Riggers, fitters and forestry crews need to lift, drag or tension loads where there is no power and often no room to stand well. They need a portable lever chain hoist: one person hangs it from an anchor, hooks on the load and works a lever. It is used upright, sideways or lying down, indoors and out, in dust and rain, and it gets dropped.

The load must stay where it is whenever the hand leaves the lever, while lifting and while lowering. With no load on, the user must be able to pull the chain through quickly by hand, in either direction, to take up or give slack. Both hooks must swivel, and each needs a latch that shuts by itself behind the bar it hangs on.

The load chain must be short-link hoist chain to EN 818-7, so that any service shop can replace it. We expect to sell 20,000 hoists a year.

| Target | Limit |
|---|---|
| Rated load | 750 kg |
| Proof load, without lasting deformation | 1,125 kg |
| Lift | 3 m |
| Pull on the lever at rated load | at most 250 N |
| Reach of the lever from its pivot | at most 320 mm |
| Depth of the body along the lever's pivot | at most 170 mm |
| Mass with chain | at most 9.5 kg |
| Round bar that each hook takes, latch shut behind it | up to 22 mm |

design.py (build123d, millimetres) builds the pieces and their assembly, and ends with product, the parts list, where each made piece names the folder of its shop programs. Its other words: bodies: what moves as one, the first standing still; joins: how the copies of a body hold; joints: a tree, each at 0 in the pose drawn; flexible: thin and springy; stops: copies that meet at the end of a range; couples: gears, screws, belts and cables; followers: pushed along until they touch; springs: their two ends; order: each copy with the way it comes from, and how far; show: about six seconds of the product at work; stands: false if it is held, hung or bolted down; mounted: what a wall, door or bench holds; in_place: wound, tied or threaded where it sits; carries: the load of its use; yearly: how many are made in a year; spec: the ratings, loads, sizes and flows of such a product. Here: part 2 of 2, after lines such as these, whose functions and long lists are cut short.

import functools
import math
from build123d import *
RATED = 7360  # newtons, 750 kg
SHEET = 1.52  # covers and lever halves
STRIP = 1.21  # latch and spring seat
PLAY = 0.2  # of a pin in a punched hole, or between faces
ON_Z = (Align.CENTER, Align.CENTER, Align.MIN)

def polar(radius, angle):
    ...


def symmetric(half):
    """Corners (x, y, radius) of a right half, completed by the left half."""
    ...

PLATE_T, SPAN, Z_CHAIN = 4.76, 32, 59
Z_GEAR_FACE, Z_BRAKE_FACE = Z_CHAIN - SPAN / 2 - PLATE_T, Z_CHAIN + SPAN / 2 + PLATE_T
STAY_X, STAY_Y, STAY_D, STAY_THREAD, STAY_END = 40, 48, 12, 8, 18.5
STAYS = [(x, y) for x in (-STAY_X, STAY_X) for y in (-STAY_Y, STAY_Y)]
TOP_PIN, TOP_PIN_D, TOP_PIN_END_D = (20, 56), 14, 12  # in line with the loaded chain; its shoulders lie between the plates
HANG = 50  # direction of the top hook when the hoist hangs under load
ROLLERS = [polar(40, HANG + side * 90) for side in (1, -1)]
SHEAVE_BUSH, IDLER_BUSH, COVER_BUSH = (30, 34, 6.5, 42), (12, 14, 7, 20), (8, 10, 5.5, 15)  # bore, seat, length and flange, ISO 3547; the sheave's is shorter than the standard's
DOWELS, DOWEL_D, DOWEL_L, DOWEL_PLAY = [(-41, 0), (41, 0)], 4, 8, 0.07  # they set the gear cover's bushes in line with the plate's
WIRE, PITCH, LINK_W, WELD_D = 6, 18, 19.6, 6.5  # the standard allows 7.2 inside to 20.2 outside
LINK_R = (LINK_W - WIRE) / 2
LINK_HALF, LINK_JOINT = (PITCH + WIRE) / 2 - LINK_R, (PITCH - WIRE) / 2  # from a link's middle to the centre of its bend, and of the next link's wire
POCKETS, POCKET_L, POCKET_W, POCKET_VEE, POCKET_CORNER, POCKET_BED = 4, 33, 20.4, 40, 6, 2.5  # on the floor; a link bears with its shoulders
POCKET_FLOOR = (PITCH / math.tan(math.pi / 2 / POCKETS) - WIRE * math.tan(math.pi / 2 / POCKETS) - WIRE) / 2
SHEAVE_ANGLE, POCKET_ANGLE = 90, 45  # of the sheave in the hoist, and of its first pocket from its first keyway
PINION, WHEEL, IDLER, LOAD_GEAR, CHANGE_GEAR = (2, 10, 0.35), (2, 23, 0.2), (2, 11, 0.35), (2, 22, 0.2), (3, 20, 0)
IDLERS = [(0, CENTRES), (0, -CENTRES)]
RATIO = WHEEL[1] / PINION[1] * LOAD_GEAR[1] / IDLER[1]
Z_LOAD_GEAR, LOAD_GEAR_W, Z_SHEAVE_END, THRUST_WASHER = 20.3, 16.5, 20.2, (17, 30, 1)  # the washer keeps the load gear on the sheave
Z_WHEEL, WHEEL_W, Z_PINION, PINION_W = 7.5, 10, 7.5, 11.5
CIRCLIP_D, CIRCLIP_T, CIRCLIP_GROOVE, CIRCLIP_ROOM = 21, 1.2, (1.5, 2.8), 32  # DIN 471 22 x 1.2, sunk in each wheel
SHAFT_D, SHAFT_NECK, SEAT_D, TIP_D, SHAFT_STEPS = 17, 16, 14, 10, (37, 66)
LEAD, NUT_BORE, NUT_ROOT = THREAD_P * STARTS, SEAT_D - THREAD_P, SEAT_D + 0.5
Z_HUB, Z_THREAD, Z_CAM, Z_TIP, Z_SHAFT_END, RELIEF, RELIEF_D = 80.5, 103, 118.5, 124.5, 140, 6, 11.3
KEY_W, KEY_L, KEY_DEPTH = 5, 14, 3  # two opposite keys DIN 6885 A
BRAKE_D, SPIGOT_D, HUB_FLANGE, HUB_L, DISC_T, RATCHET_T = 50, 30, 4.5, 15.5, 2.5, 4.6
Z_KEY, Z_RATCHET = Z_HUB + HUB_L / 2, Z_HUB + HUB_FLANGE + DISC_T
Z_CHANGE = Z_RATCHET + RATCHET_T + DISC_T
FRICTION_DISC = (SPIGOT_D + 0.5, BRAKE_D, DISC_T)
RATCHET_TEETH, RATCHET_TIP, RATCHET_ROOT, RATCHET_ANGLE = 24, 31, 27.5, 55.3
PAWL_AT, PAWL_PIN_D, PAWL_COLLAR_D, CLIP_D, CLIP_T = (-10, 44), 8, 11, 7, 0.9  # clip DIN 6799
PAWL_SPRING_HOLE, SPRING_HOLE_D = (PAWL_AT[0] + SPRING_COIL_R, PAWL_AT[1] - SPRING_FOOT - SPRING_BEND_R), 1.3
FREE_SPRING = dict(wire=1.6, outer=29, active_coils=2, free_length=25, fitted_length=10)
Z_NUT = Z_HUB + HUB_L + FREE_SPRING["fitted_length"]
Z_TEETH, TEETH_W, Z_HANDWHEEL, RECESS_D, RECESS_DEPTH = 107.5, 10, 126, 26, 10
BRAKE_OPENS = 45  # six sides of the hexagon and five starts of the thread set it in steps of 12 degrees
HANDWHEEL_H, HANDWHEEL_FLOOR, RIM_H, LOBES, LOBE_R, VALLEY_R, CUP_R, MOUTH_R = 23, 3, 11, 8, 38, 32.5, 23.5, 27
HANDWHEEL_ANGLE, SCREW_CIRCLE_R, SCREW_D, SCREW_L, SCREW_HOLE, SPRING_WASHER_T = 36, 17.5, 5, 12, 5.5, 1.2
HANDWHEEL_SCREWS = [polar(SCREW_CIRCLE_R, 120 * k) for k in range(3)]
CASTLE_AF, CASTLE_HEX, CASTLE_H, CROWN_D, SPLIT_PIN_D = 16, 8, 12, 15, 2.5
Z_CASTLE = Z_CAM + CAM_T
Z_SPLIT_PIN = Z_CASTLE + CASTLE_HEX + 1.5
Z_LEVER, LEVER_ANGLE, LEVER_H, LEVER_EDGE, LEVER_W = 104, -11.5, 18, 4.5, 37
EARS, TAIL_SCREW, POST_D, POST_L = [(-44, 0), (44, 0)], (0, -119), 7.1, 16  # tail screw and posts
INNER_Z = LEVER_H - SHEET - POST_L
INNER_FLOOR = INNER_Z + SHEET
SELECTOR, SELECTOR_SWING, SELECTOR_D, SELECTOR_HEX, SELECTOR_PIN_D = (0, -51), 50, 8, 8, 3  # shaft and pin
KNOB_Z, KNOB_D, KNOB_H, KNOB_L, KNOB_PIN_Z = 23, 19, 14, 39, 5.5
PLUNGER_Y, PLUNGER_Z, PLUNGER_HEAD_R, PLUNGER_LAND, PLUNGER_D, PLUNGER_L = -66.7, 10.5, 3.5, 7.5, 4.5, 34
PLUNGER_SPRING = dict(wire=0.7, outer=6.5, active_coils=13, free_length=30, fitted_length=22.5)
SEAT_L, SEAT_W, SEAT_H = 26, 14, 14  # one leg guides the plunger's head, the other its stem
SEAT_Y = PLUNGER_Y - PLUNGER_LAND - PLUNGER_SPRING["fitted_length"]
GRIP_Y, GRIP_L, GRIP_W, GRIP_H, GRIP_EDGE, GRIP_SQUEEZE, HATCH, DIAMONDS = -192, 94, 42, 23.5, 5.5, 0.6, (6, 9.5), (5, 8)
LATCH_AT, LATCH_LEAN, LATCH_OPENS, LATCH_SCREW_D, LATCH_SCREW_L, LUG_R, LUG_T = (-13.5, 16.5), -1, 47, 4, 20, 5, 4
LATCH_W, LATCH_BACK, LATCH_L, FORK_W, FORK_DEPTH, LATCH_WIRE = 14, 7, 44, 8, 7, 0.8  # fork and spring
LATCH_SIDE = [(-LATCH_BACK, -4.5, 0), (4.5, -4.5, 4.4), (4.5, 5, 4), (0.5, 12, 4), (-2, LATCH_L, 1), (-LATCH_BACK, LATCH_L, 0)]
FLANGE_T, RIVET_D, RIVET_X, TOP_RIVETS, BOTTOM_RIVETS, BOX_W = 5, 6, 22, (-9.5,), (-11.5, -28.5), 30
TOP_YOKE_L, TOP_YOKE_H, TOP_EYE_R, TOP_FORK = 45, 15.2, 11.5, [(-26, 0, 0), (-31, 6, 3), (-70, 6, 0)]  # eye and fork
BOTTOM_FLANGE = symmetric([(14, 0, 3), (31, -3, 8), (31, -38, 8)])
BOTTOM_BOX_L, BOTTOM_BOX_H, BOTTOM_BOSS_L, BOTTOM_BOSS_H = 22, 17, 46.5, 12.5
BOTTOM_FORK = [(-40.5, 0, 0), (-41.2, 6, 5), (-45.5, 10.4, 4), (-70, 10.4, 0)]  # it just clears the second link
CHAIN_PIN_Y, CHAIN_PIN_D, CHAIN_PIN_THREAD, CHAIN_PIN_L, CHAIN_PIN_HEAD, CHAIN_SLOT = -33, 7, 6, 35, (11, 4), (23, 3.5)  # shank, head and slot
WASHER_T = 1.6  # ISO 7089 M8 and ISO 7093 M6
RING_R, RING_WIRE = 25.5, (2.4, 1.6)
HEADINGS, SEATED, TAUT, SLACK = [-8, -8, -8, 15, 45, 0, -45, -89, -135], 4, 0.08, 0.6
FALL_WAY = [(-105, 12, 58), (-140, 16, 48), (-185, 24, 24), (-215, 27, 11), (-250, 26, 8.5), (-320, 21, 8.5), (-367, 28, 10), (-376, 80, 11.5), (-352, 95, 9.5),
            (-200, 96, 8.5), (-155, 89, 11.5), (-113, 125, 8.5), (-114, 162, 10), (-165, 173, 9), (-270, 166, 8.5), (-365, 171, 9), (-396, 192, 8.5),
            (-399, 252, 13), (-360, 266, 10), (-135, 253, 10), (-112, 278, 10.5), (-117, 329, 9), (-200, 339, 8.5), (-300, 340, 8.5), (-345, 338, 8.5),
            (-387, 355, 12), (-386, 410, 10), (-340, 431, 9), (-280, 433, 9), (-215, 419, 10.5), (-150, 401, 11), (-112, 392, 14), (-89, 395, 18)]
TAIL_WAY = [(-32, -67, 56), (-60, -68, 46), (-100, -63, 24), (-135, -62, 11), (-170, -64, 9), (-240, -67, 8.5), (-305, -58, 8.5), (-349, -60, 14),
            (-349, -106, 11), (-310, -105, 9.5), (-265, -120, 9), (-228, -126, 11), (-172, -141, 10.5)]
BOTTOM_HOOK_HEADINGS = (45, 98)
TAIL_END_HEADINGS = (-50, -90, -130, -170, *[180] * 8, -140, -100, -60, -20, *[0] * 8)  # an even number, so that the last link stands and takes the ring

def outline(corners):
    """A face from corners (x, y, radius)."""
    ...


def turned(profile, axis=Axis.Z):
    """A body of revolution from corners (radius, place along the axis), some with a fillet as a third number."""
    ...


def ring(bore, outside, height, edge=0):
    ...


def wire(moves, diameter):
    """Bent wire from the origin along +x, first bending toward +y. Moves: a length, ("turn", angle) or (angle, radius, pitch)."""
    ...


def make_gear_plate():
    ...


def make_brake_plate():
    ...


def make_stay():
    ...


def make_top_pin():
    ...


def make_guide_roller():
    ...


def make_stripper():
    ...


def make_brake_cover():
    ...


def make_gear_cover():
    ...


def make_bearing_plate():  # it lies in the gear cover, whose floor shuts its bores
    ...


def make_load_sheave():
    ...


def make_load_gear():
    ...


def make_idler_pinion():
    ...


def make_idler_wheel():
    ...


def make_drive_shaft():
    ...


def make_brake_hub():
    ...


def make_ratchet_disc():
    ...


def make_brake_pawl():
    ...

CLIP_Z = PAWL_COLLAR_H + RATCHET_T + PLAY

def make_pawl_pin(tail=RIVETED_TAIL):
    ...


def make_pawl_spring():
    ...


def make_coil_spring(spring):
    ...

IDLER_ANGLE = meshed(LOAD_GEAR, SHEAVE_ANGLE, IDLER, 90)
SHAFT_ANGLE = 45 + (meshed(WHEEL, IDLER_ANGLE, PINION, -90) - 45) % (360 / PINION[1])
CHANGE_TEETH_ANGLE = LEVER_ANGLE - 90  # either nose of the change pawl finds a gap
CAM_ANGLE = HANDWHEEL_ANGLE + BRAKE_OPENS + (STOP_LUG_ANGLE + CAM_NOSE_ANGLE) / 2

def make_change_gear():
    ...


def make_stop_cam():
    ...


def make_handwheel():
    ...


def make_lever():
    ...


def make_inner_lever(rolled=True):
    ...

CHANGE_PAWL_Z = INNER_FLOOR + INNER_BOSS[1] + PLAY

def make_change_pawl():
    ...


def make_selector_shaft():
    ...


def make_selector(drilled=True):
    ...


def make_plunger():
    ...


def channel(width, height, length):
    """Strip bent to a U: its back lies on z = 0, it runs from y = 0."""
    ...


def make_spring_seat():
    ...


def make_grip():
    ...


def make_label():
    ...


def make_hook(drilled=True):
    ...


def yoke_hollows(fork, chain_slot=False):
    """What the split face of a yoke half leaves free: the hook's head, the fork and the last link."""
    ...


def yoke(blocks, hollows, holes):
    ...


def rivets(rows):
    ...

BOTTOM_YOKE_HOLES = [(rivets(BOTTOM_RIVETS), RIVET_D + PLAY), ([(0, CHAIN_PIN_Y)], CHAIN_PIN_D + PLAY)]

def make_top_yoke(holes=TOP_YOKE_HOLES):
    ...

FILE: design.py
def make_bottom_yoke(holes=BOTTOM_YOKE_HOLES):
    box = symmetric([(BOX_W / 2, 0.2, 4), (BOX_W / 2, -BOTTOM_BOX_L - 1, 4)])
    boss = symmetric([(BOX_W / 2 + 1, -15, 4), (BOX_W / 2 + 1, -BOTTOM_BOSS_L, 10)])
    return yoke([(BOTTOM_FLANGE, FLANGE_T), (box, BOTTOM_BOX_H), (boss, BOTTOM_BOSS_H)], yoke_hollows(BOTTOM_FORK, True), holes)

def make_latch():
    """It turns about z and points along +y."""
    with BuildPart() as latch:
        with Locations(Plane((-LATCH_BACK, LATCH_SIDE[0][1], 0), x_dir=(0, 0, -1), z_dir=(1, 0, 0))):
            add(channel(LATCH_W, 2 * LATCH_BACK, LATCH_L - LATCH_SIDE[0][1]))
        extrude(outline(LATCH_SIDE), LATCH_W, both=True, mode=Mode.INTERSECT)
        with BuildSketch(Plane.YZ):
            with Locations((LATCH_L, 0)):
                SlotOverall(2 * FORK_DEPTH, FORK_W)
        extrude(amount=-LATCH_W, mode=Mode.SUBTRACT)
        Hole((LATCH_SCREW_D + PLAY) / 2)
    return latch.part


# A coil each side of the lug: the bridge bears on the hook, the two legs on the latch
LATCH_LEG, LATCH_ARM, LATCH_BRIDGE, LATCH_COIL, LATCH_COIL_R, LATCH_COIL_P = 20, 13, 3, 3 * 360 + 147, 3.8, 0.82
LATCH_SPRING = [LATCH_LEG, (LATCH_COIL, LATCH_COIL_R, LATCH_COIL_P), LATCH_ARM, ("turn", 90), (90, 1, 0), LATCH_BRIDGE, (90, 1, 0), LATCH_ARM, ("turn", -90), (LATCH_COIL, LATCH_COIL_R, -LATCH_COIL_P), LATCH_LEG]


def make_latch_spring():
    return wire(LATCH_SPRING, LATCH_WIRE)


CHAIN_PIN_SHANK = [(CHAIN_PIN_D / 2, 0), (CHAIN_PIN_D / 2, 2 * BOTTOM_BOSS_H - 2), (CHAIN_PIN_THREAD / 2, 2 * BOTTOM_BOSS_H - 1)]


def make_chain_pin():
    with BuildPart() as pin:
        with BuildSketch():
            RegularPolygon(CHAIN_PIN_HEAD[0] / 2, 6, major_radius=False)
        extrude(amount=-CHAIN_PIN_HEAD[1])
        add(turned([(0, 0), *CHAIN_PIN_SHANK, (CHAIN_PIN_THREAD / 2, CHAIN_PIN_L - 0.6), (CHAIN_PIN_THREAD / 2 - 0.6, CHAIN_PIN_L), (0, CHAIN_PIN_L)]))
    return pin.part


# Bought parts

@functools.cache
def make_chain_link():
    with BuildPart() as link:
        with BuildLine():
            Line((0, LINK_R), (LINK_HALF, LINK_R))
            RadiusArc((LINK_HALF, LINK_R), (LINK_HALF, -LINK_R), LINK_R)
            Line((LINK_HALF, -LINK_R), (-LINK_HALF, -LINK_R))
            RadiusArc((-LINK_HALF, -LINK_R), (-LINK_HALF, LINK_R), LINK_R)
            Line((-LINK_HALF, LINK_R), (0, LINK_R))
        with BuildSketch(Plane.YZ):
            with Locations((LINK_R, 0)):
                Circle(WIRE / 2)
        sweep()
        with Locations(Plane.YZ * Pos(-LINK_R, 0)):
            Sphere(WELD_D / 2)
    return link.part


def make_chain(links):
    return Part([link.location * make_chain_link().solid() for link in links])


def make_end_ring():
    with BuildPart() as split_ring:
        with BuildSketch(Plane.XZ):
            with Locations((RING_R, 0)), GridLocations(0, RING_WIRE[1] - 0.05, 1, 2):
                RectangleRounded(*RING_WIRE, 0.6)
        revolve(axis=Axis.Z)
    return split_ring.part


def make_washer(bore, outside, height):
    return turned(ring(bore, outside, height))


def make_bush(bore, seat, length, flange):
    """The flange stands on z = 0."""
    wall, lead = (seat - bore) / 2, 0.6
    with BuildPart() as bush:
        add(turned([(bore / 2, wall, 0.9 * wall), (flange / 2, wall), (flange / 2, 0), (seat / 2, 0), (seat / 2, wall - length + lead),
                    (seat / 2 - lead * math.tan(math.radians(20)), wall - length), (bore / 2, wall - length)]))
        with Locations((0, -flange / 2)):
            Box(0.1 + 0.008 * seat, flange, 3 * length, mode=Mode.SUBTRACT)  # the joint of the strip
    return bush.part


def hexagon(across_flats, height, bore):
    with BuildPart() as nut:
        with BuildSketch():
            RegularPolygon(across_flats / 2, 6, major_radius=False)
        extrude(amount=height)
        add(turned(ring(bore - 2, 1.17 * across_flats, height, 0.08 * across_flats)), mode=Mode.INTERSECT)
        Hole(bore / 2)
    return nut.part


def make_lock_nut(d, across_flats, hex_height, height):
    with BuildPart() as nut:
        add(hexagon(across_flats, hex_height, d))
        Cylinder(0.47 * across_flats, height, align=ON_Z)
        fillet(nut.edges().sort_by(Axis.Z)[-1], d / 8)
        Hole(d / 2)
    return nut.part


def make_castle_nut():
    with BuildPart() as nut:
        add(hexagon(CASTLE_AF, CASTLE_HEX, TIP_D))
        add(turned(ring(TIP_D, CROWN_D, CASTLE_H)))
        with Locations((0, 0, CASTLE_HEX)), PolarLocations(0, 3):
            Box(2 * CASTLE_AF, 2.8, CASTLE_H, align=ON_Z, mode=Mode.SUBTRACT)
    return nut.part


def make_pan_screw(d, length, head, height):
    with BuildPart() as screw:
        Cylinder(head / 2, height, align=ON_Z)
        fillet(screw.edges().sort_by(Axis.Z)[-1], 0.55 * height)
        with Locations((0, 0, -length)):
            Cylinder(d / 2, length, align=ON_Z)
        chamfer(screw.edges().sort_by(Axis.Z)[0], 0.12 * d)
        with BuildSketch(Plane.XZ, Plane.YZ):
            Polygon((-d / 2, height), (-d / 8, 0.2 * height), (d / 8, 0.2 * height), (d / 2, height), align=None)
        extrude(amount=d / 10, both=True, mode=Mode.SUBTRACT)
    return screw.part


def make_rivet():
    with BuildPart() as rivet:
        with BuildSketch(Plane.XZ):
            with BuildLine():
                Polyline((5.25, 0), (RIVET_D / 2, 0), (RIVET_D / 2, -2 * FLANGE_T), (5.25, -2 * FLANGE_T))
                TangentArc((0, 3.6), (5.25, 0), tangent=(1, 0))
                TangentArc((0, -2 * FLANGE_T - 3.6), (5.25, -2 * FLANGE_T), tangent=(1, 0))
                Line((0, 3.6), (0, -2 * FLANGE_T - 3.6))
            make_face()
        revolve(axis=Axis.Z)
    return rivet.part


def make_clip(groove, outside, thickness, gap):
    with BuildPart() as clip:
        add(make_washer(groove, outside, thickness))
        Box(gap, outside, thickness, align=(Align.CENTER, Align.MAX, Align.MIN), mode=Mode.SUBTRACT)
    return clip.part


def make_circlip():
    inner, width, lug, lug_w, gap, hole = CIRCLIP_D / 2, 2.8, 4.2, 4, 3.6, 2
    with BuildPart() as clip:
        with BuildSketch():
            with Locations((0, 0.2 * width)):
                Circle(inner + 0.8 * width)
            Rectangle(gap + 2 * lug_w, 2 * inner, align=(Align.CENTER, Align.MAX))
            Circle(inner + lug, mode=Mode.INTERSECT)
            Circle(inner, mode=Mode.SUBTRACT)
            Rectangle(gap, 2 * inner, align=(Align.CENTER, Align.MAX), mode=Mode.SUBTRACT)
            with Locations((0, -inner - hole)), GridLocations(gap + lug_w, 0, 2, 1):
                Circle(hole / 2, mode=Mode.SUBTRACT)
        extrude(amount=CIRCLIP_T)
    return clip.part


def make_split_pin():
    with BuildPart() as pin:
        with BuildSketch():
            with Locations((CROWN_D / 2 + 2.5, 0)):
                SlotOverall(5, 4.4)
                SlotOverall(2.8, 2.2, mode=Mode.SUBTRACT)
            add(outline([(x, y, 0) for y, x, _ in symmetric([(1.05, CROWN_D / 2 + 0.4, 0), (1.05, -CROWN_D / 2 - 0.3, 0), (4.5, -CROWN_D / 2 - 3, 0), (3.9, -CROWN_D / 2 - 3.8, 0), (0, -CROWN_D / 2 - 0.8, 0)])]))
        extrude(amount=0.6, both=True)
    return pin.part


def make_key():
    with BuildPart() as key:
        with BuildSketch():
            SlotOverall(KEY_L, KEY_W)
        extrude(amount=KEY_W)
    return key.part


def make_dowel():
    with BuildPart() as pin:
        Cylinder(DOWEL_D / 2, DOWEL_L, align=ON_Z)
        chamfer(pin.edges().filter_by(GeomType.CIRCLE), 0.4)
    return pin.part


# The chain, link by link: each is a plane whose x runs along the link

def next_link(link, direction, roll=None):
    """Without roll the chain is taut; with it the chain is slack, and twists toward that angle to the floor."""
    normal, step = link.z_dir, WIRE - TAUT
    if roll is not None:
        now = normal.get_signed_angle(Vector(0, 0, 1) - link.x_dir * link.x_dir.Z, link.x_dir)
        normal, step = normal.rotate(Axis((0, 0, 0), link.x_dir), max(-12, min(12, (now - roll + 45) % 90 - 45))), WIRE - SLACK
    joint = (direction - normal * direction.dot(normal)).normalized()
    return Plane(link.origin + (link.x_dir + direction) * LINK_JOINT + joint * step, direction, normal.cross(joint))


def chained(link, headings, roll=None):
    links = [link]
    for heading in headings:
        links.append(next_link(links[-1], polar(1, heading), roll))
    return links


def laid(link, way):
    """Links that follow a way from link on."""
    path = Polyline(link.origin, *way)
    points, links = path.positions([k / int(path.length) for k in range(int(path.length) + 1)]), [link]
    while True:
        front = links[-1].origin + links[-1].x_dir * LINK_HALF
        while points and (points[0] - front).length < 1.2 * PITCH:
            points.pop(0)
        if not points:
            return links
        lies_over = points[0].Z < 2 * LINK_R and len(points) > 4 * PITCH
        links.append(next_link(links[-1], (points[0] - front).normalized(), 45 if lies_over else 0))

seat_normal = polar(1, SHEAVE_ANGLE + POCKET_ANGLE)
seat = seat_normal * (POCKET_FLOOR + WIRE / 2 + 0.02) + polar(TAUT + 0.02, HEADINGS[SEATED]) + Vector(0, 0, Z_CHAIN)
inward = chained(Plane(seat, -polar(1, HEADINGS[SEATED]), seat_normal), [a + 180 for a in HEADINGS[SEATED - 1::-1]])
outward = chained(Plane(seat, polar(1, HEADINGS[SEATED]), seat_normal), HEADINGS[SEATED + 1:])
REEVED = inward[:0:-1] + outward

FALL, TAIL = laid(REEVED[0], FALL_WAY), laid(REEVED[-1], TAIL_WAY)
FALL += chained(FALL[-1], BOTTOM_HOOK_HEADINGS, 0)[1:]
TAIL += chained(TAIL[-1], TAIL_END_HEADINGS, 0)[1:]



def at_z(z, place=(0, 0), angle=0):
    return Location((*tuple(place)[:2], z), angle)


OVER, TURN_OVER = Rot(180, 0, 0), Rot(0, 180, 0)
ON_SHAFT, ON_CHANGE_GEAR, ON_HANDWHEEL = (Rot(0, 0, a) for a in (SHAFT_ANGLE, CHANGE_TEETH_ANGLE, HANDWHEEL_ANGLE))
ON_LEVER = at_z(Z_LEVER, angle=LEVER_ANGLE)
ON_SELECTOR = ON_LEVER * at_z(0, SELECTOR, SELECTOR_SWING)
SIDES = [Rot(0, 0, 0), Rot(0, 0, 180)]
TOP_HOOK = at_z(Z_CHAIN, TOP_PIN, -2) * Pos(0, TOP_YOKE_L)
last = FALL[-1]
BOTTOM_HOOK = Plane(last.origin + last.x_dir * LINK_HALF, last.x_dir, last.z_dir * math.copysign(1, last.z_dir.Z)).location * Rot(0, 0, -90) * Pos(0, -CHAIN_PIN_Y)
HOOKS = [TOP_HOOK, BOTTOM_HOOK]
LATCHES = [hook * at_z(0, LATCH_AT, LATCH_LEAN) for hook in HOOKS]
RING = Location(TAIL[-1].origin + TAIL[-1].x_dir * LINK_HALF) * Rot(0, 8, 0) * Pos(RING_R, 0, -1.5)
PAWL_SPRING_AT = at_z(Z_BRAKE_FACE - 2.7, PAWL_SPRING_HOLE) * Rot(0, -90, 0)
LATCH_SPRING_AT = Rot(0, 0, -86) * Pos(-LATCH_LEG, -LATCH_COIL_R, -LATCH_BRIDGE / 2 - 1 - LATCH_COIL_P * LATCH_COIL / 360)
Z_COVER_TOP, Z_COVER_UNDER = Z_BRAKE_FACE + SHEET, Z_GEAR_FACE - SHEET

if __name__ == "__main__":
    stay, roller, dowel, circlip = make_stay(), make_guide_roller(), make_dowel(), make_circlip()
    sheave_bush, idler_bush, cover_bush = make_bush(*SHEAVE_BUSH), make_bush(*IDLER_BUSH), make_bush(*COVER_BUSH)
    idler_pinion, idler_wheel, disc, key = make_idler_pinion(), make_idler_wheel(), make_washer(*FRICTION_DISC), make_key()
    pawl, pawl_pin, pawl_spring, pawl_clip = make_brake_pawl(), make_pawl_pin(), make_pawl_spring(), make_clip(CLIP_D, 14, CLIP_T, 5.8)
    hook, top_yoke, bottom_yoke, rivet, latch, latch_spring = make_hook(), make_top_yoke(), make_bottom_yoke(), make_rivet(), make_latch(), make_latch_spring()
    nut, washer = make_lock_nut(STAY_THREAD, 13, 6.8, 9.2), make_washer(8.4, 16, WASHER_T)
    screw, spring_washer, post = make_pan_screw(SCREW_D, SCREW_L, 9.5, 3.7), make_washer(5.1, 9.2, SPRING_WASHER_T), make_washer(SCREW_D, POST_D, POST_L)
    latch_screw, latch_nut = make_pan_screw(LATCH_SCREW_D, LATCH_SCREW_L, 8, 3.1), make_lock_nut(LATCH_SCREW_D, 7, 3.2, 5)
    nut_seats = [at_z(Z_COVER_TOP, p) for p in STAYS] + [at_z(Z_COVER_UNDER, p) * OVER for p in STAYS]
    lever_seats = [ON_LEVER * at_z(LEVER_H, p) for p in EARS] + [ON_LEVER * at_z(INNER_Z, TAIL_SCREW) * OVER]
    handwheel_seats = [ON_HANDWHEEL * at_z(Z_HANDWHEEL + HANDWHEEL_FLOOR, p) for p in HANDWHEEL_SCREWS]
    idler_seats = [side * at_z(Z_WHEEL, IDLERS[0], IDLER_ANGLE) for side in SIDES]
    assembly = Compound(children=[
        at_z(Z_GEAR_FACE) * make_gear_plate(),  # Gear plate-1
        at_z(Z_BRAKE_FACE - PLATE_T) * make_brake_plate(),  # Brake plate-1
        *[at_z(Z_CHAIN, p) * stay for p in STAYS],  # Stay
        at_z(Z_GEAR_FACE + PLATE_T, angle=HANG + 90) * sheave_bush,  # Sheave bush-1
        at_z(Z_BRAKE_FACE - PLATE_T, angle=HANG - 90) * OVER * sheave_bush,  # Sheave bush-2
        *[side * at_z(Z_GEAR_FACE, IDLERS[0], 180) * OVER * idler_bush for side in SIDES],  # Idler bush
        *[at_z(Z_GEAR_FACE + PLATE_T, p) * OVER * dowel for p in DOWELS],  # Dowel
        *[at_z(Z_CHAIN, p) * roller for p in ROLLERS],  # Guide roller
        at_z(Z_CHAIN, angle=HANG + 90) * Rot(0, 90, 0) * at_z(-PLATE_T / 2) * make_stripper(),  # Stripper-1
        at_z(Z_GEAR_FACE) * make_gear_cover(),  # Gear cover-1
        at_z(SHEET) * make_bearing_plate(),  # Bearing plate-1
        *[side * at_z(SHEET + PLATE_T, IDLERS[0]) * cover_bush for side in SIDES],  # Cover bush
        at_z(Z_BRAKE_FACE) * make_brake_cover(),  # Brake cover-1
        *[place * washer for place in nut_seats],  # Washer
        *[place * at_z(WASHER_T) * nut for place in nut_seats],  # Lock nut
        at_z(Z_CHAIN, angle=SHEAVE_ANGLE) * make_load_sheave(),  # Load sheave-1
        at_z(Z_LOAD_GEAR, angle=SHEAVE_ANGLE) * make_load_gear(),  # Load gear-1
        *[place * idler_pinion for place in idler_seats],  # Idler pinion
        *[place * idler_wheel for place in idler_seats],  # Idler wheel
        *[place * at_z(CIRCLIP_GROOVE[1] - CIRCLIP_T) * circlip for place in idler_seats],  # Circlip
        ON_SHAFT * make_drive_shaft(),  # Drive shaft-1
        at_z(Z_PINION + PINION_W) * make_washer(*THRUST_WASHER),  # Thrust washer-1
        *[ON_SHAFT * side * Pos(SEAT_D / 2 - KEY_DEPTH, 0, Z_KEY) * Rot(0, 90, 0) * key for side in SIDES],  # Key
        ON_SHAFT * at_z(Z_HUB) * make_brake_hub(),  # Brake hub-1
        *[at_z(z) * disc for z in (Z_RATCHET - DISC_T, Z_RATCHET + RATCHET_T)],  # Friction disc
        at_z(Z_RATCHET, angle=RATCHET_ANGLE) * make_ratchet_disc(),  # Ratchet disc-1
        *[side * at_z(Z_BRAKE_FACE, PAWL_AT) * pawl_pin for side in SIDES],  # Pawl pin
        *[side * at_z(Z_RATCHET, PAWL_AT) * pawl for side in SIDES],  # Brake pawl
        *[side * PAWL_SPRING_AT * pawl_spring for side in SIDES],  # Pawl spring
        *[side * at_z(Z_BRAKE_FACE + CLIP_Z, PAWL_AT) * pawl_clip for side in SIDES],  # Pawl clip
        at_z(Z_HUB + HUB_L) * make_coil_spring(FREE_SPRING),  # Free-chain spring-1
        ON_CHANGE_GEAR * at_z(Z_CHANGE) * make_change_gear(),  # Change gear-1
        at_z(Z_CAM, angle=CAM_ANGLE) * make_stop_cam(),  # Stop cam-1
        ON_SHAFT * at_z(Z_CASTLE) * make_castle_nut(),  # Castle nut-1
        ON_SHAFT * at_z(Z_SPLIT_PIN) * make_split_pin(),  # Split pin-1
        ON_HANDWHEEL * at_z(Z_HANDWHEEL) * make_handwheel(),  # Handwheel-1
        *[place * spring_washer for place in handwheel_seats + lever_seats],  # Spring washer
        *[place * at_z(SPRING_WASHER_T) * screw for place in handwheel_seats],  # Handwheel screw
        *[place * at_z(SPRING_WASHER_T) * screw for place in lever_seats],  # Lever screw
        ON_LEVER * make_lever(),  # Lever-1
        ON_LEVER * at_z(INNER_Z) * make_inner_lever(),  # Inner lever-1
        *[ON_LEVER * at_z(INNER_Z, p) * post for p in EARS],  # Standoff
        ON_LEVER * at_z(LEVER_H, TAIL_SCREW) * OVER * post,  # Standoff-3
        ON_LEVER * at_z(INNER_FLOOR, (0, SEAT_Y - STRIP + SEAT_L / 2), 90) * make_spring_seat(),  # Spring seat-1
        ON_LEVER * Pos(0, PLUNGER_Y, PLUNGER_Z) * Rot(-90, 0, 0) * make_plunger(),  # Plunger-1
        ON_LEVER * Pos(0, SEAT_Y, PLUNGER_Z) * Rot(-90, 0, 0) * make_coil_spring(PLUNGER_SPRING),  # Plunger spring-1
        ON_SELECTOR * at_z(CHANGE_PAWL_Z) * make_change_pawl(),  # Change pawl-1
        ON_SELECTOR * at_z(CHANGE_PAWL_Z) * make_selector_shaft(),  # Selector shaft-1
        ON_SELECTOR * at_z(KNOB_Z) * make_selector(),  # Selector-1
        ON_SELECTOR * Pos(-8, 0, KNOB_Z + KNOB_PIN_Z) * Rot(0, 90, 0) * make_washer(SELECTOR_PIN_D - 1.2, SELECTOR_PIN_D, 16),  # Spring pin-1
        ON_LEVER * Pos(0, GRIP_Y, LEVER_H / 2) * make_grip(),  # Grip-1
        ON_LEVER * at_z(LEVER_H) * make_label(),  # Label-1
        at_z(Z_CHAIN, TOP_PIN) * make_top_pin(),  # Top pin-1
        *[place * hook for place in HOOKS],  # Hook
        *[TOP_HOOK * side * top_yoke for side in (Location(), TURN_OVER)],  # Top yoke
        *[BOTTOM_HOOK * side * bottom_yoke for side in (Location(), TURN_OVER)],  # Bottom yoke
        *[place * at_z(FLANGE_T, p) * rivet for place, rows in zip(HOOKS, (TOP_RIVETS, BOTTOM_RIVETS)) for p in rivets(rows)],  # Rivet
        *[place * latch for place in LATCHES],  # Latch
        *[place * LATCH_SPRING_AT * latch_spring for place in LATCHES],  # Latch spring
        *[place * at_z(-LATCH_W / 2) * OVER * latch_screw for place in LATCHES],  # Latch screw
        *[place * at_z(LATCH_W / 2 + PLAY) * latch_nut for place in LATCHES],  # Latch nut
        BOTTOM_HOOK * at_z(-BOTTOM_BOSS_H, (0, CHAIN_PIN_Y)) * make_chain_pin(),  # Chain pin-1
        BOTTOM_HOOK * at_z(BOTTOM_BOSS_H, (0, CHAIN_PIN_Y)) * make_washer(6.4, 18, WASHER_T),  # Chain pin washer-1
        BOTTOM_HOOK * at_z(BOTTOM_BOSS_H + WASHER_T, (0, CHAIN_PIN_Y)) * make_lock_nut(CHAIN_PIN_THREAD, 10, 5.2, 7),  # Chain pin nut-1
        make_chain(FALL),  # Load chain fall-1
        *[link.location * make_chain_link() for link in REEVED[1:-1]],  # Load chain link
        make_chain(TAIL),  # Load chain tail-1
        RING * make_end_ring(),  # End ring-1
    ])


def made(material, finish, *names, **more):
    return {name: {"folder": name.lower().replace(" ", "_").replace("-", "_"), "material": material, "finish": finish, **more} for name in names}


def copies(name, *numbers):
    return [f"{name}-{n}" for n in numbers]


def point(place, x=0, y=0, z=0):
    return tuple((place * Pos(x, y, z)).position)


def direction(place, x=0, y=0, z=0):
    return tuple(Vector(point(place, x, y, z)) - place.position)


def hinge(name, on, place, axis=(0, 0, 1), **more):
    return {"name": name, "type": "hinge", "on": on, "moves": name, "at": point(place), "axis": direction(place, *axis), **more}


def put(names, way=(0, 0, 1), travel=40, **more):
    return {"put": [names] if isinstance(names, str) else names, "from": way, "travel": travel, **more}


def link_joint(k):
    """Link k hangs on its neighbour toward the seated link, and swings about the wire of the one that lies flat."""
    if k == SEATED:
        return hinge(f"link {k}", "frame", at_z(Z_CHAIN), range=(-90, 90), limp=True)
    other = k + (1 if k < SEATED else -1)
    standing, flat = (REEVED[k], REEVED[other]) if k % 2 else (REEVED[other], REEVED[k])
    pivot = min((standing.origin + standing.x_dir * side * LINK_JOINT for side in (1, -1)), key=lambda p: (p - flat.origin).length)
    straight = HEADINGS[other] - HEADINGS[k]
    return hinge(f"link {k}", f"link {other}", Location(pivot), range=(straight - 90, straight + 90), limp=True, slack=k != SEATED + 2)


def hauled(shaft):
    """The shaft's angle and the links' with it: with each pitch a link takes the heading of the one ahead."""
    whole, part = divmod(-shaft / RATIO * 2 * POCKETS / 360, 1)
    ahead = (HEADINGS + HEADINGS[-1:] * 4)[int(whole):]
    swing = [ahead[k] + part * (ahead[k + 1] - ahead[k]) - heading for k, heading in enumerate(HEADINGS)]
    return {"shaft": shaft, **{f"link {k}": s - (0 if k == SEATED else swing[k + (1 if k < SEATED else -1)]) for k, s in enumerate(swing)}}


def stroke(shaft, lever, turn, slip=0):
    """A working stroke in three parts; slip is 1 when lowering, for the ratchet then stands still."""
    return [{"move": {**hauled(shaft + turn * k / 3), "lever": lever + turn * k / 3, "ratchet": -slip * turn * k / 3}, "seconds": 0.2, "steady": True} for k in (1, 2, 3)]


def back_stroke(lever, riding, engaged):
    return [{"move": {"selector": riding}, "seconds": 0.1}, {"move": {"lever": lever}, "seconds": 0.4}, {"move": {"selector": engaged}, "seconds": 0.1}]


def free_chain(shaft, ratchet, turn):
    """In neutral the handwheel opens the brake to its stop, and the chain is pulled out."""
    run = [{"move": {**hauled(shaft + turn * k / 6), "ratchet": ratchet - turn * k / 6}, "seconds": 0.08, "steady": True} for k in range(1, 7)]
    return [{"move": IN_NEUTRAL, "seconds": 0.1}, {"move": {"brake": BRAKE_OPENS}, "seconds": 0.3}, *run, {"move": {"brake": 0}, "seconds": 0.2}]


def hook_steps(n, place, yoke_name, rivet_numbers):
    up, down = direction(place, z=1), direction(place, z=-1)
    return [put(f"Hook-{n}"), put(f"Latch spring-{n}", direction(place, -1, 0.2), 30),
            put(f"Latch-{n}", direction(place, -0.8, -0.6), 70, turn={"at": point(LATCHES[n - 1]), "axis": down, "angle": LATCH_OPENS - 5}),
            put(f"Latch screw-{n}", down), put(f"Latch nut-{n}", up), put(f"{yoke_name}-2", down), put(f"{yoke_name}-1", up), put(copies("Rivet", *rivet_numbers), up)]


ORANGE, YELLOW_ZINC, ZINC, DARK = "#f4641e paint", "#a8934a zinc steel", "zinc steel", "blackened steel"
CHAIN = {"bought": "load chain EN 818-7 grade T, 6 x 18", "material": "alloy steel", "finish": "#4a4b50 steel"}
BUSH = {"material": "mild steel strip with sintered bronze and PTFE lining", "finish": "tin-plated steel"}
CHAIN_COPIES = ["Load chain fall-1", *copies("Load chain link", *range(1, len(REEVED) - 1)), "Load chain tail-1"]
DOWN, NEUTRAL, UP, STROKE = (0, 0, -1), -SELECTOR_SWING, -2 * SELECTOR_SWING, 90
CHAIN_ARM, HAND = POCKETS * PITCH / math.pi, 250  # radius of the load, and the hand's most newtons
IN_NEUTRAL, YOKE_SWING = {"selector": NEUTRAL}, (-49, 74)  # the yoke meets one stay, the hook's latch the other
UP_START = 3 * 360 / CHANGE_GEAR[1]

product = {
    "name": "Lever chain hoist 0.75 t",
    "yearly": 20000,
    "pieces": {
        **made("structural steel S355", YELLOW_ZINC, "Gear plate", "Brake plate", "Stripper"),
        **made("mild steel S235", ORANGE, "Bearing plate"),
        **made("bolt steel 23MnB4", YELLOW_ZINC, "Stay"),
        **made("sintered steel", "steel", "Change pawl", "Stop cam"),
        **made("cold-heading steel C10C", ZINC, "Plunger", "Selector shaft"),
        **made("cold-heading steel C10C", YELLOW_ZINC, "Guide roller"),
        **made("steel DC01", ORANGE, "Gear cover", "Brake cover", "Lever", "Spring seat"),
        **made("steel DC01", ORANGE, "Inner lever", set=True),
        **made("case-hardening steel 16MnCr5", DARK, "Load sheave", "Load gear", "Idler pinion", "Idler wheel", "Ratchet disc", "Brake pawl"),
        **made("case-hardening steel 16MnCr5", "steel", "Pawl pin", set=True),

        **made("case-hardening steel 16MnCr5", DARK, "Drive shaft", threads=[{"male": True, "d": TIP_D, "pitch": 1.5, "from": (0, 0, Z_TIP), "to": (0, 0, Z_SHAFT_END)}]),
        **made("alloy steel 42CrMo4", ZINC, "Chain pin"),
        **made("alloy steel 42CrMo4", DARK, "Top pin"),
        **made("steel C45", DARK, "Brake hub", "Change gear"),
        **made("spring steel", DARK, "Free-chain spring", "Plunger spring"),
        **made("spring steel", DARK, "Pawl spring", "Latch spring", flexible=True),
        **made("zinc", "chrome", "Handwheel"),
        **made("zinc", "black paint", "Selector"),
        **made("rubber NBR", "#26262a rubber", "Grip"),
        **made("PET", "#303034 plastic", "Label"),
        **made("alloy steel 42CrMo4", ORANGE, "Hook"),
        **made("steel C45", ORANGE, "Top yoke", "Bottom yoke"),
        **made("steel DC01", "#bdb68c zinc steel", "Latch"),
        "Load chain fall": CHAIN, "Load chain link": CHAIN, "Load chain tail": CHAIN,

        "End ring": {"bought": "split ring 53, two turns of wire 2.4 x 1.6", "material": "spring steel", "finish": "nickel"},
        "Lock nut": {"bought": "ISO7040 M8", "finish": ZINC},
        "Washer": {"bought": "ISO7089 M8", "finish": ZINC},
        "Chain pin nut": {"bought": "ISO7040 M6", "finish": ZINC},
        "Chain pin washer": {"bought": "large or penny washer ISO7093 M6, 18 x 1.6, zinc steel", "material": "mild steel", "finish": ZINC},
        "Sheave bush": {"bought": "short flanged composite bush 30 x 34 x 6.5, flange 42", **BUSH},
        "Idler bush": {"bought": "flanged composite bush 12 x 14 x 7, flange 20", **BUSH},
        "Cover bush": {"bought": "flanged composite bush 8 x 10 x 5.5, flange 15", **BUSH},
        "Friction disc": {"bought": "hoist brake lining 30.5 x 50 x 2.5, asbestos-free, ground on both faces, dry friction 0.4", "material": "friction lining of fibre and phenolic resin", "finish": "dark brown plastic", "grams": 6},
        "Dowel": {"bought": "ISO2338 4x8"},
        "Latch screw": {"bought": "ISO7045 M4x20", "finish": ZINC},
        "Latch nut": {"bought": "ISO10511 M4", "finish": ZINC},
        "Handwheel screw": {"bought": "ISO7045 M5x12", "finish": ZINC},
        "Lever screw": {"bought": "ISO7045 M5x12", "finish": DARK},
        "Standoff": {"bought": "STANDOFF M5x16"},
        "Rivet": {"bought": "RIVET 6x10", "material": "mild steel", "finish": ORANGE},  # 10 is the grip; the heads are painted after riveting
        "Pawl clip": {"bought": "DIN6799 7"},
        "Spring washer": {"bought": "spring lock washer M5, DIN 127 B, 5.1 x 9.2 x 1.2", "material": "spring steel", "finish": DARK},
        "Circlip": {"bought": "shaft circlip DIN 471 22 x 1.2, groove 21 x 1.3", "material": "spring steel", "finish": DARK, "flexible": True},
        "Thrust washer": {"bought": "thrust washer AS 1730, 17 x 30 x 1, DIN 5405-3", "material": "hardened spring steel", "finish": "steel"},
        "Key": {"bought": "parallel key DIN6885 A 5 x 5 x 14, steel C45", "material": "steel C45", "finish": "bright steel"},
        "Spring pin": {"bought": "roll pin ISO 8752, 3 x 16", "material": "spring steel", "finish": DARK, "flexible": True},
        "Split pin": {"bought": "opened split pin ISO1234 2.5 x 20, zinc-plated steel", "material": "mild steel", "finish": ZINC, "flexible": True},
        "Castle nut": {"bought": "castle nut DIN 935 M10", "material": "steel", "finish": "#5a4c30 steel", "threads": [{"male": False, "d": TIP_D, "pitch": 1.5, "from": (0, 0, 0), "to": (0, 0, CASTLE_HEX)}]},
    },
    "bodies": {
        "frame": ["Gear plate-1"],
        # The thrust washer, the friction discs and the spring lie loose and turn with what presses on them
        "shaft": ["Drive shaft-1", "Thrust washer-1", *copies("Key", 1, 2), "Brake hub-1", *copies("Friction disc", 1, 2), "Free-chain spring-1", "Stop cam-1", "Castle nut-1", "Split pin-1"],
        "ratchet": ["Ratchet disc-1"],
        "brake": ["Change gear-1", "Handwheel-1", *copies("Handwheel screw", 1, 2, 3), *copies("Spring washer", 1, 2, 3)],
        "sheave": ["Load sheave-1", "Load gear-1"],
        "lever": ["Lever-1", "Inner lever-1", "Spring seat-1", "Plunger spring-1", "Grip-1", "Label-1", *copies("Standoff", 1, 2, 3), *copies("Lever screw", 1, 2, 3), *copies("Spring washer", 4, 5, 6)],
        "selector": ["Selector-1", "Selector shaft-1", "Change pawl-1", "Spring pin-1"],
        "plunger": ["Plunger-1"],
        "top yoke": [*copies("Top yoke", 1, 2), *copies("Rivet", 1, 2)],
        **{f"{body} {n}": [f"{piece}-{n}" for piece in pieces] for n in (1, 2) for body, pieces in (
            ("idler", ("Idler pinion", "Idler wheel", "Circlip")), ("pawl", ("Brake pawl",)), ("roller", ("Guide roller",)), ("hook", ("Hook", "Latch screw", "Latch nut", "Latch spring")), ("latch", ("Latch",)))},
        **{f"link {k}": [name] for k, name in enumerate(CHAIN_COPIES)},
        "bottom yoke": [*copies("Bottom yoke", 1, 2), *copies("Rivet", 3, 4, 5, 6), "Chain pin-1", "Chain pin washer-1", "Chain pin nut-1"],
        f"link {len(REEVED) - 1}": ["Load chain tail-1", "End ring-1"],
    },
    "joins": [
        ["Sheave bush-1", "Gear plate-1", "press"], ["Sheave bush-2", "Brake plate-1", "press"],
        *[[f"{name}-{n}", seat, "press"] for name, seat in (("Idler bush", "Gear plate-1"), ("Dowel", "Gear plate-1"), ("Cover bush", "Bearing plate-1")) for n in (1, 2)],
        ["Bearing plate-1", "Gear cover-1", "weld"],  # projection weld
        *[[f"Pawl pin-{n}", "Brake plate-1", "stake"] for n in (1, 2)],
        *[[f"Standoff-{n}", "Inner lever-1" if n < 3 else "Lever-1", "press"] for n in (1, 2, 3)],
        ["Spring seat-1", "Inner lever-1", "weld"],  # spot weld
        ["Spring pin-1", "Selector shaft-1", "press"], ["Grip-1", "Lever-1", "press"], ["Label-1", "Lever-1", "glue"],
        *[[f"Circlip-{n}", f"Idler pinion-{n}", "snap"] for n in (1, 2)], ["End ring-1", "Load chain tail-1", "linked"],
    ],
    "joints": [
        hinge("shaft", "frame", at_z(Z_CHAIN), after=IN_NEUTRAL),
        hinge("sheave", "frame", at_z(Z_CHAIN)),
        hinge("ratchet", "shaft", at_z(Z_RATCHET), holds_by=["Friction disc-1", "Ratchet disc-1"]),  # against the frame the pawls let it turn one way only
        {**hinge("brake", "shaft", at_z(Z_NUT), range=(0, BRAKE_OPENS), after=IN_NEUTRAL, holds_by="load"), "type": "screw", "pitch": LEAD},
        hinge("lever", "frame", at_z(Z_LEVER), after=IN_NEUTRAL, holds_by="hand"),  # it turns on the change gear, and drives it one way through the change pawl
        hinge("selector", "lever", ON_SELECTOR * at_z(LEVER_H / 2), range=(UP, 0), holds_by=["Plunger-1", "Change pawl-1"]),
        {**hinge("plunger", "lever", ON_LEVER * Pos(0, SEAT_Y, PLUNGER_Z), (0, 1, 0), range=(-6, 1)), "type": "slide"},  # it has no stops of its own and follows the change pawl
        hinge("top yoke", "frame", at_z(Z_CHAIN, TOP_PIN), range=YOKE_SWING, holds_by="load"),
        *[hinge(f"idler {n}", "frame", at_z(Z_LOAD_GEAR, IDLERS[n - 1])) for n in (1, 2)],
        *[hinge(f"roller {n}", "frame", at_z(Z_CHAIN, ROLLERS[n - 1])) for n in (1, 2)],
        *[hinge(f"pawl {n}", "frame", SIDES[n - 1] * at_z(Z_RATCHET + 2, PAWL_AT), range=(-1, 9)) for n in (1, 2)],  # the range is the lift over a tooth; only the spring holds it beyond
        *[link_joint(k) for k in (*range(SEATED, -1, -1), *range(SEATED + 1, len(REEVED)))],  # the seated link lies in a pocket and is driven by the sheave
        hinge("bottom yoke", "link 0", BOTTOM_HOOK * Pos(0, CHAIN_PIN_Y), slack=True),
        *[hinge(f"hook {n}", on, HOOKS[n - 1], (0, 1, 0), holds_by="load", lifted=n == 2) for n, on in ((1, "top yoke"), (2, "bottom yoke"))],
        *[hinge(f"latch {n}", f"hook {n}", LATCHES[n - 1], DOWN, range=(0, LATCH_OPENS)) for n in (1, 2)],
    ],
    "stops": [
        {"joint": "top yoke", "at": YOKE_SWING[0], "between": ["Top yoke-1", "Stay-4"]},
        {"joint": "brake", "at": 0, "between": ["Change gear-1", "Friction disc-2"]},
        {"joint": "brake", "at": BRAKE_OPENS, "between": ["Change gear-1", "Stop cam-1"]},
        *[{"joint": "selector", "at": at, "between": ["Change pawl-1", "Change gear-1"]} for at in (UP, 0)],
        *[{"joint": f"latch {n}", "at": at, "between": [f"Latch-{n}", f"Hook-{n}"]} for n in (1, 2) for at in (0, LATCH_OPENS)],
    ],
    "couples": [
        *[{"follows": f"idler {n}", "drive": "shaft", "ratio": -PINION[1] / WHEEL[1], "between": [f"Idler wheel-{n}", "Drive shaft-1"]} for n in (1, 2)],
        *[{"follows": "sheave", "drive": f"idler {n}", "ratio": -IDLER[1] / LOAD_GEAR[1], "between": ["Load gear-1", f"Idler pinion-{n}"]} for n in (1, 2)],
    ],
    "followers": [
        *[{"joint": f"pawl {n}", "between": [f"Brake pawl-{n}", "Ratchet disc-1"], "toward": -1} for n in (1, 2)],
        {"joint": "plunger", "between": ["Plunger-1", "Change pawl-1"], "toward": 1},
    ],
    "springs": [
        {"copy": "Free-chain spring-1", "from": ["shaft", (0, 0, Z_HUB + HUB_L)], "to": ["brake", (0, 0, Z_NUT)]},
        {"copy": "Plunger spring-1", "from": ["lever", point(ON_LEVER, 0, SEAT_Y, PLUNGER_Z)], "to": ["plunger", point(ON_LEVER, 0, PLUNGER_Y - PLUNGER_LAND, PLUNGER_Z)]},
        *[{"copy": f"Pawl spring-{n}", "from": ["frame", point(side * PAWL_SPRING_AT)], "to": [f"pawl {n}", point(side * at_z(Z_RATCHET + 3, PAWL_AT), 22.8, -0.5)]} for n, side in enumerate(SIDES, 1)],
        *[{"copy": f"Latch spring-{n}", "from": [f"hook {n}", point(place, 10.4, 10.2)], "to": [f"latch {n}", point(place * LATCH_SPRING_AT)]} for n, place in enumerate(LATCHES, 1)],
    ],
    "order": [
        put("Gear plate-1"), put("Sheave bush-1"), put(copies("Idler bush", 1, 2), DOWN), put(copies("Dowel", 1, 2), DOWN), put(copies("Stay", 1, 2, 3, 4)),
        put(["Load sheave-1", "Stripper-1"], travel=70), put(copies("Guide roller", 1, 2)),
        {"group": "top hook", "steps": hook_steps(1, TOP_HOOK, "Top yoke", (1, 2)) + [put("Top pin-1", travel=45)]}, put("@top hook", travel=70),
        {"group": "brake plate", "steps": [put("Brake plate-1"), put("Sheave bush-2", DOWN), put(copies("Pawl pin", 1, 2))]}, put("@brake plate"),
        put("Load gear-1", DOWN), put("Thrust washer-1", DOWN), put("Drive shaft-1", DOWN, 130),
        put(copies("Idler pinion", 1, 2), DOWN, 50), put(copies("Idler wheel", 1, 2), DOWN), put(copies("Circlip", 1, 2), DOWN),
        {"group": "gear cover", "steps": [put("Gear cover-1"), put("Bearing plate-1"), put(copies("Cover bush", 1, 2))]}, put("@gear cover", DOWN, 45),
        put(copies("Washer", 5, 6, 7, 8), DOWN), put(copies("Lock nut", 5, 6, 7, 8), DOWN),
        put("Key-1", direction(ON_SHAFT, 1), 15), put("Key-2", direction(ON_SHAFT, -1), 15), put("Brake hub-1", travel=65), put("Friction disc-1", travel=60), put("Ratchet disc-1", travel=60),
        put(copies("Pawl spring", 1, 2)), put(copies("Brake pawl", 1, 2)), put("Pawl clip-1", (0, 1, 0), 15), put("Pawl clip-2", (0, -1, 0), 15),
        put("Friction disc-2", travel=55), put("Free-chain spring-1", travel=50),
        {"group": "brake cover", "steps": [put("Inner lever-1"), put("Spring seat-1"), put(copies("Standoff", 1, 2), DOWN), put("Brake cover-1", DOWN),
                                           put("Plunger spring-1"), put("Plunger-1", direction(ON_LEVER, y=1))]}, put("@brake cover", travel=70),
        *[{"put": [f"{name}-{n}"], "path": [(0, 0, 12.5 if name == "Washer" else 11), (x, y / 4, 0)]} for name in ("Washer", "Lock nut") for n, (x, y) in enumerate(STAYS, 1)],
        put("Change gear-1", travel=50, lead=LEAD, at=(0, 0, Z_NUT)), put("Stop cam-1"), put("Castle nut-1"), put("Split pin-1", direction(ON_SHAFT, 1), 25),  # the nut is snug only, and backed off to the next slot
        put("Selector shaft-1"), put("Change pawl-1"),
        {"group": "lever", "steps": [put("Lever-1"), put("Standoff-3"), put("Label-1")]}, put("@lever"),
        put(copies("Spring washer", 4, 5)), put(copies("Lever screw", 1, 2)), put("Spring washer-6", DOWN), put("Lever screw-3", DOWN),
        put("Selector-1"), put("Spring pin-1", direction(ON_SELECTOR, -1), 25), put("Grip-1", direction(ON_LEVER, y=-1), 100),
        put("Handwheel-1"), put(copies("Spring washer", 1, 2, 3)), put(copies("Handwheel screw", 1, 2, 3)),
        *[{"put": [name], "in_place": "threaded"} for name in CHAIN_COPIES[::-1]],
        {"group": "bottom hook", "steps": hook_steps(2, BOTTOM_HOOK, "Bottom yoke", (3, 4, 5, 6))}, put("@bottom hook", direction(BOTTOM_HOOK, y=1)),
        put("Chain pin-1", direction(BOTTOM_HOOK, z=-1), 45), put("Chain pin washer-1", direction(BOTTOM_HOOK, z=1)), put("Chain pin nut-1", direction(BOTTOM_HOOK, z=1)),
        {"put": ["End ring-1"], "in_place": "wound"},
    ],
    "show": [
        *back_stroke(UP_START, NEUTRAL, UP), *stroke(0, UP_START, -STROKE),
        *back_stroke(UP_START, UP + 14, UP), *stroke(-STROKE, UP_START, -STROKE),
        *back_stroke(UP_START, UP + 14, UP), *stroke(-2 * STROKE, UP_START, -STROKE),
        *back_stroke(-STROKE, NEUTRAL, 0), *stroke(-3 * STROKE, -STROKE, STROKE, slip=1), *free_chain(-2 * STROKE, -STROKE, 2 * STROKE),
        {"move": {"latch 1": LATCH_OPENS, "latch 2": LATCH_OPENS}, "seconds": 0.3}, {"move": {"latch 1": 0, "latch 2": 0}, "seconds": 0.2},
    ],
    "carries": [{"on": ["Hook-2"], "newtons": RATED, "way": direction(BOTTOM_HOOK, y=1)}],
    "stands": False, "mounted": ["Hook-1"],
    "spec": {
        "size": (None, None, 149), "grams": 8700,
        "work": [{"drive": "shaft", "by": "arm", "out": "sheave", "travel": 360 / RATIO, "newtons": RATED * CHAIN_ARM}],
        "loads": [{"joint": "lever", "newtons": HAND}, {"joint": "shaft", "newton_metres": RATED * CHAIN_ARM / RATIO / 1000},
                  {"on": "Hook-2", "newtons": RATED, "way": direction(BOTTOM_HOOK, y=1), "at": point(BOTTOM_HOOK, 0, 83.5)}],
    },
}
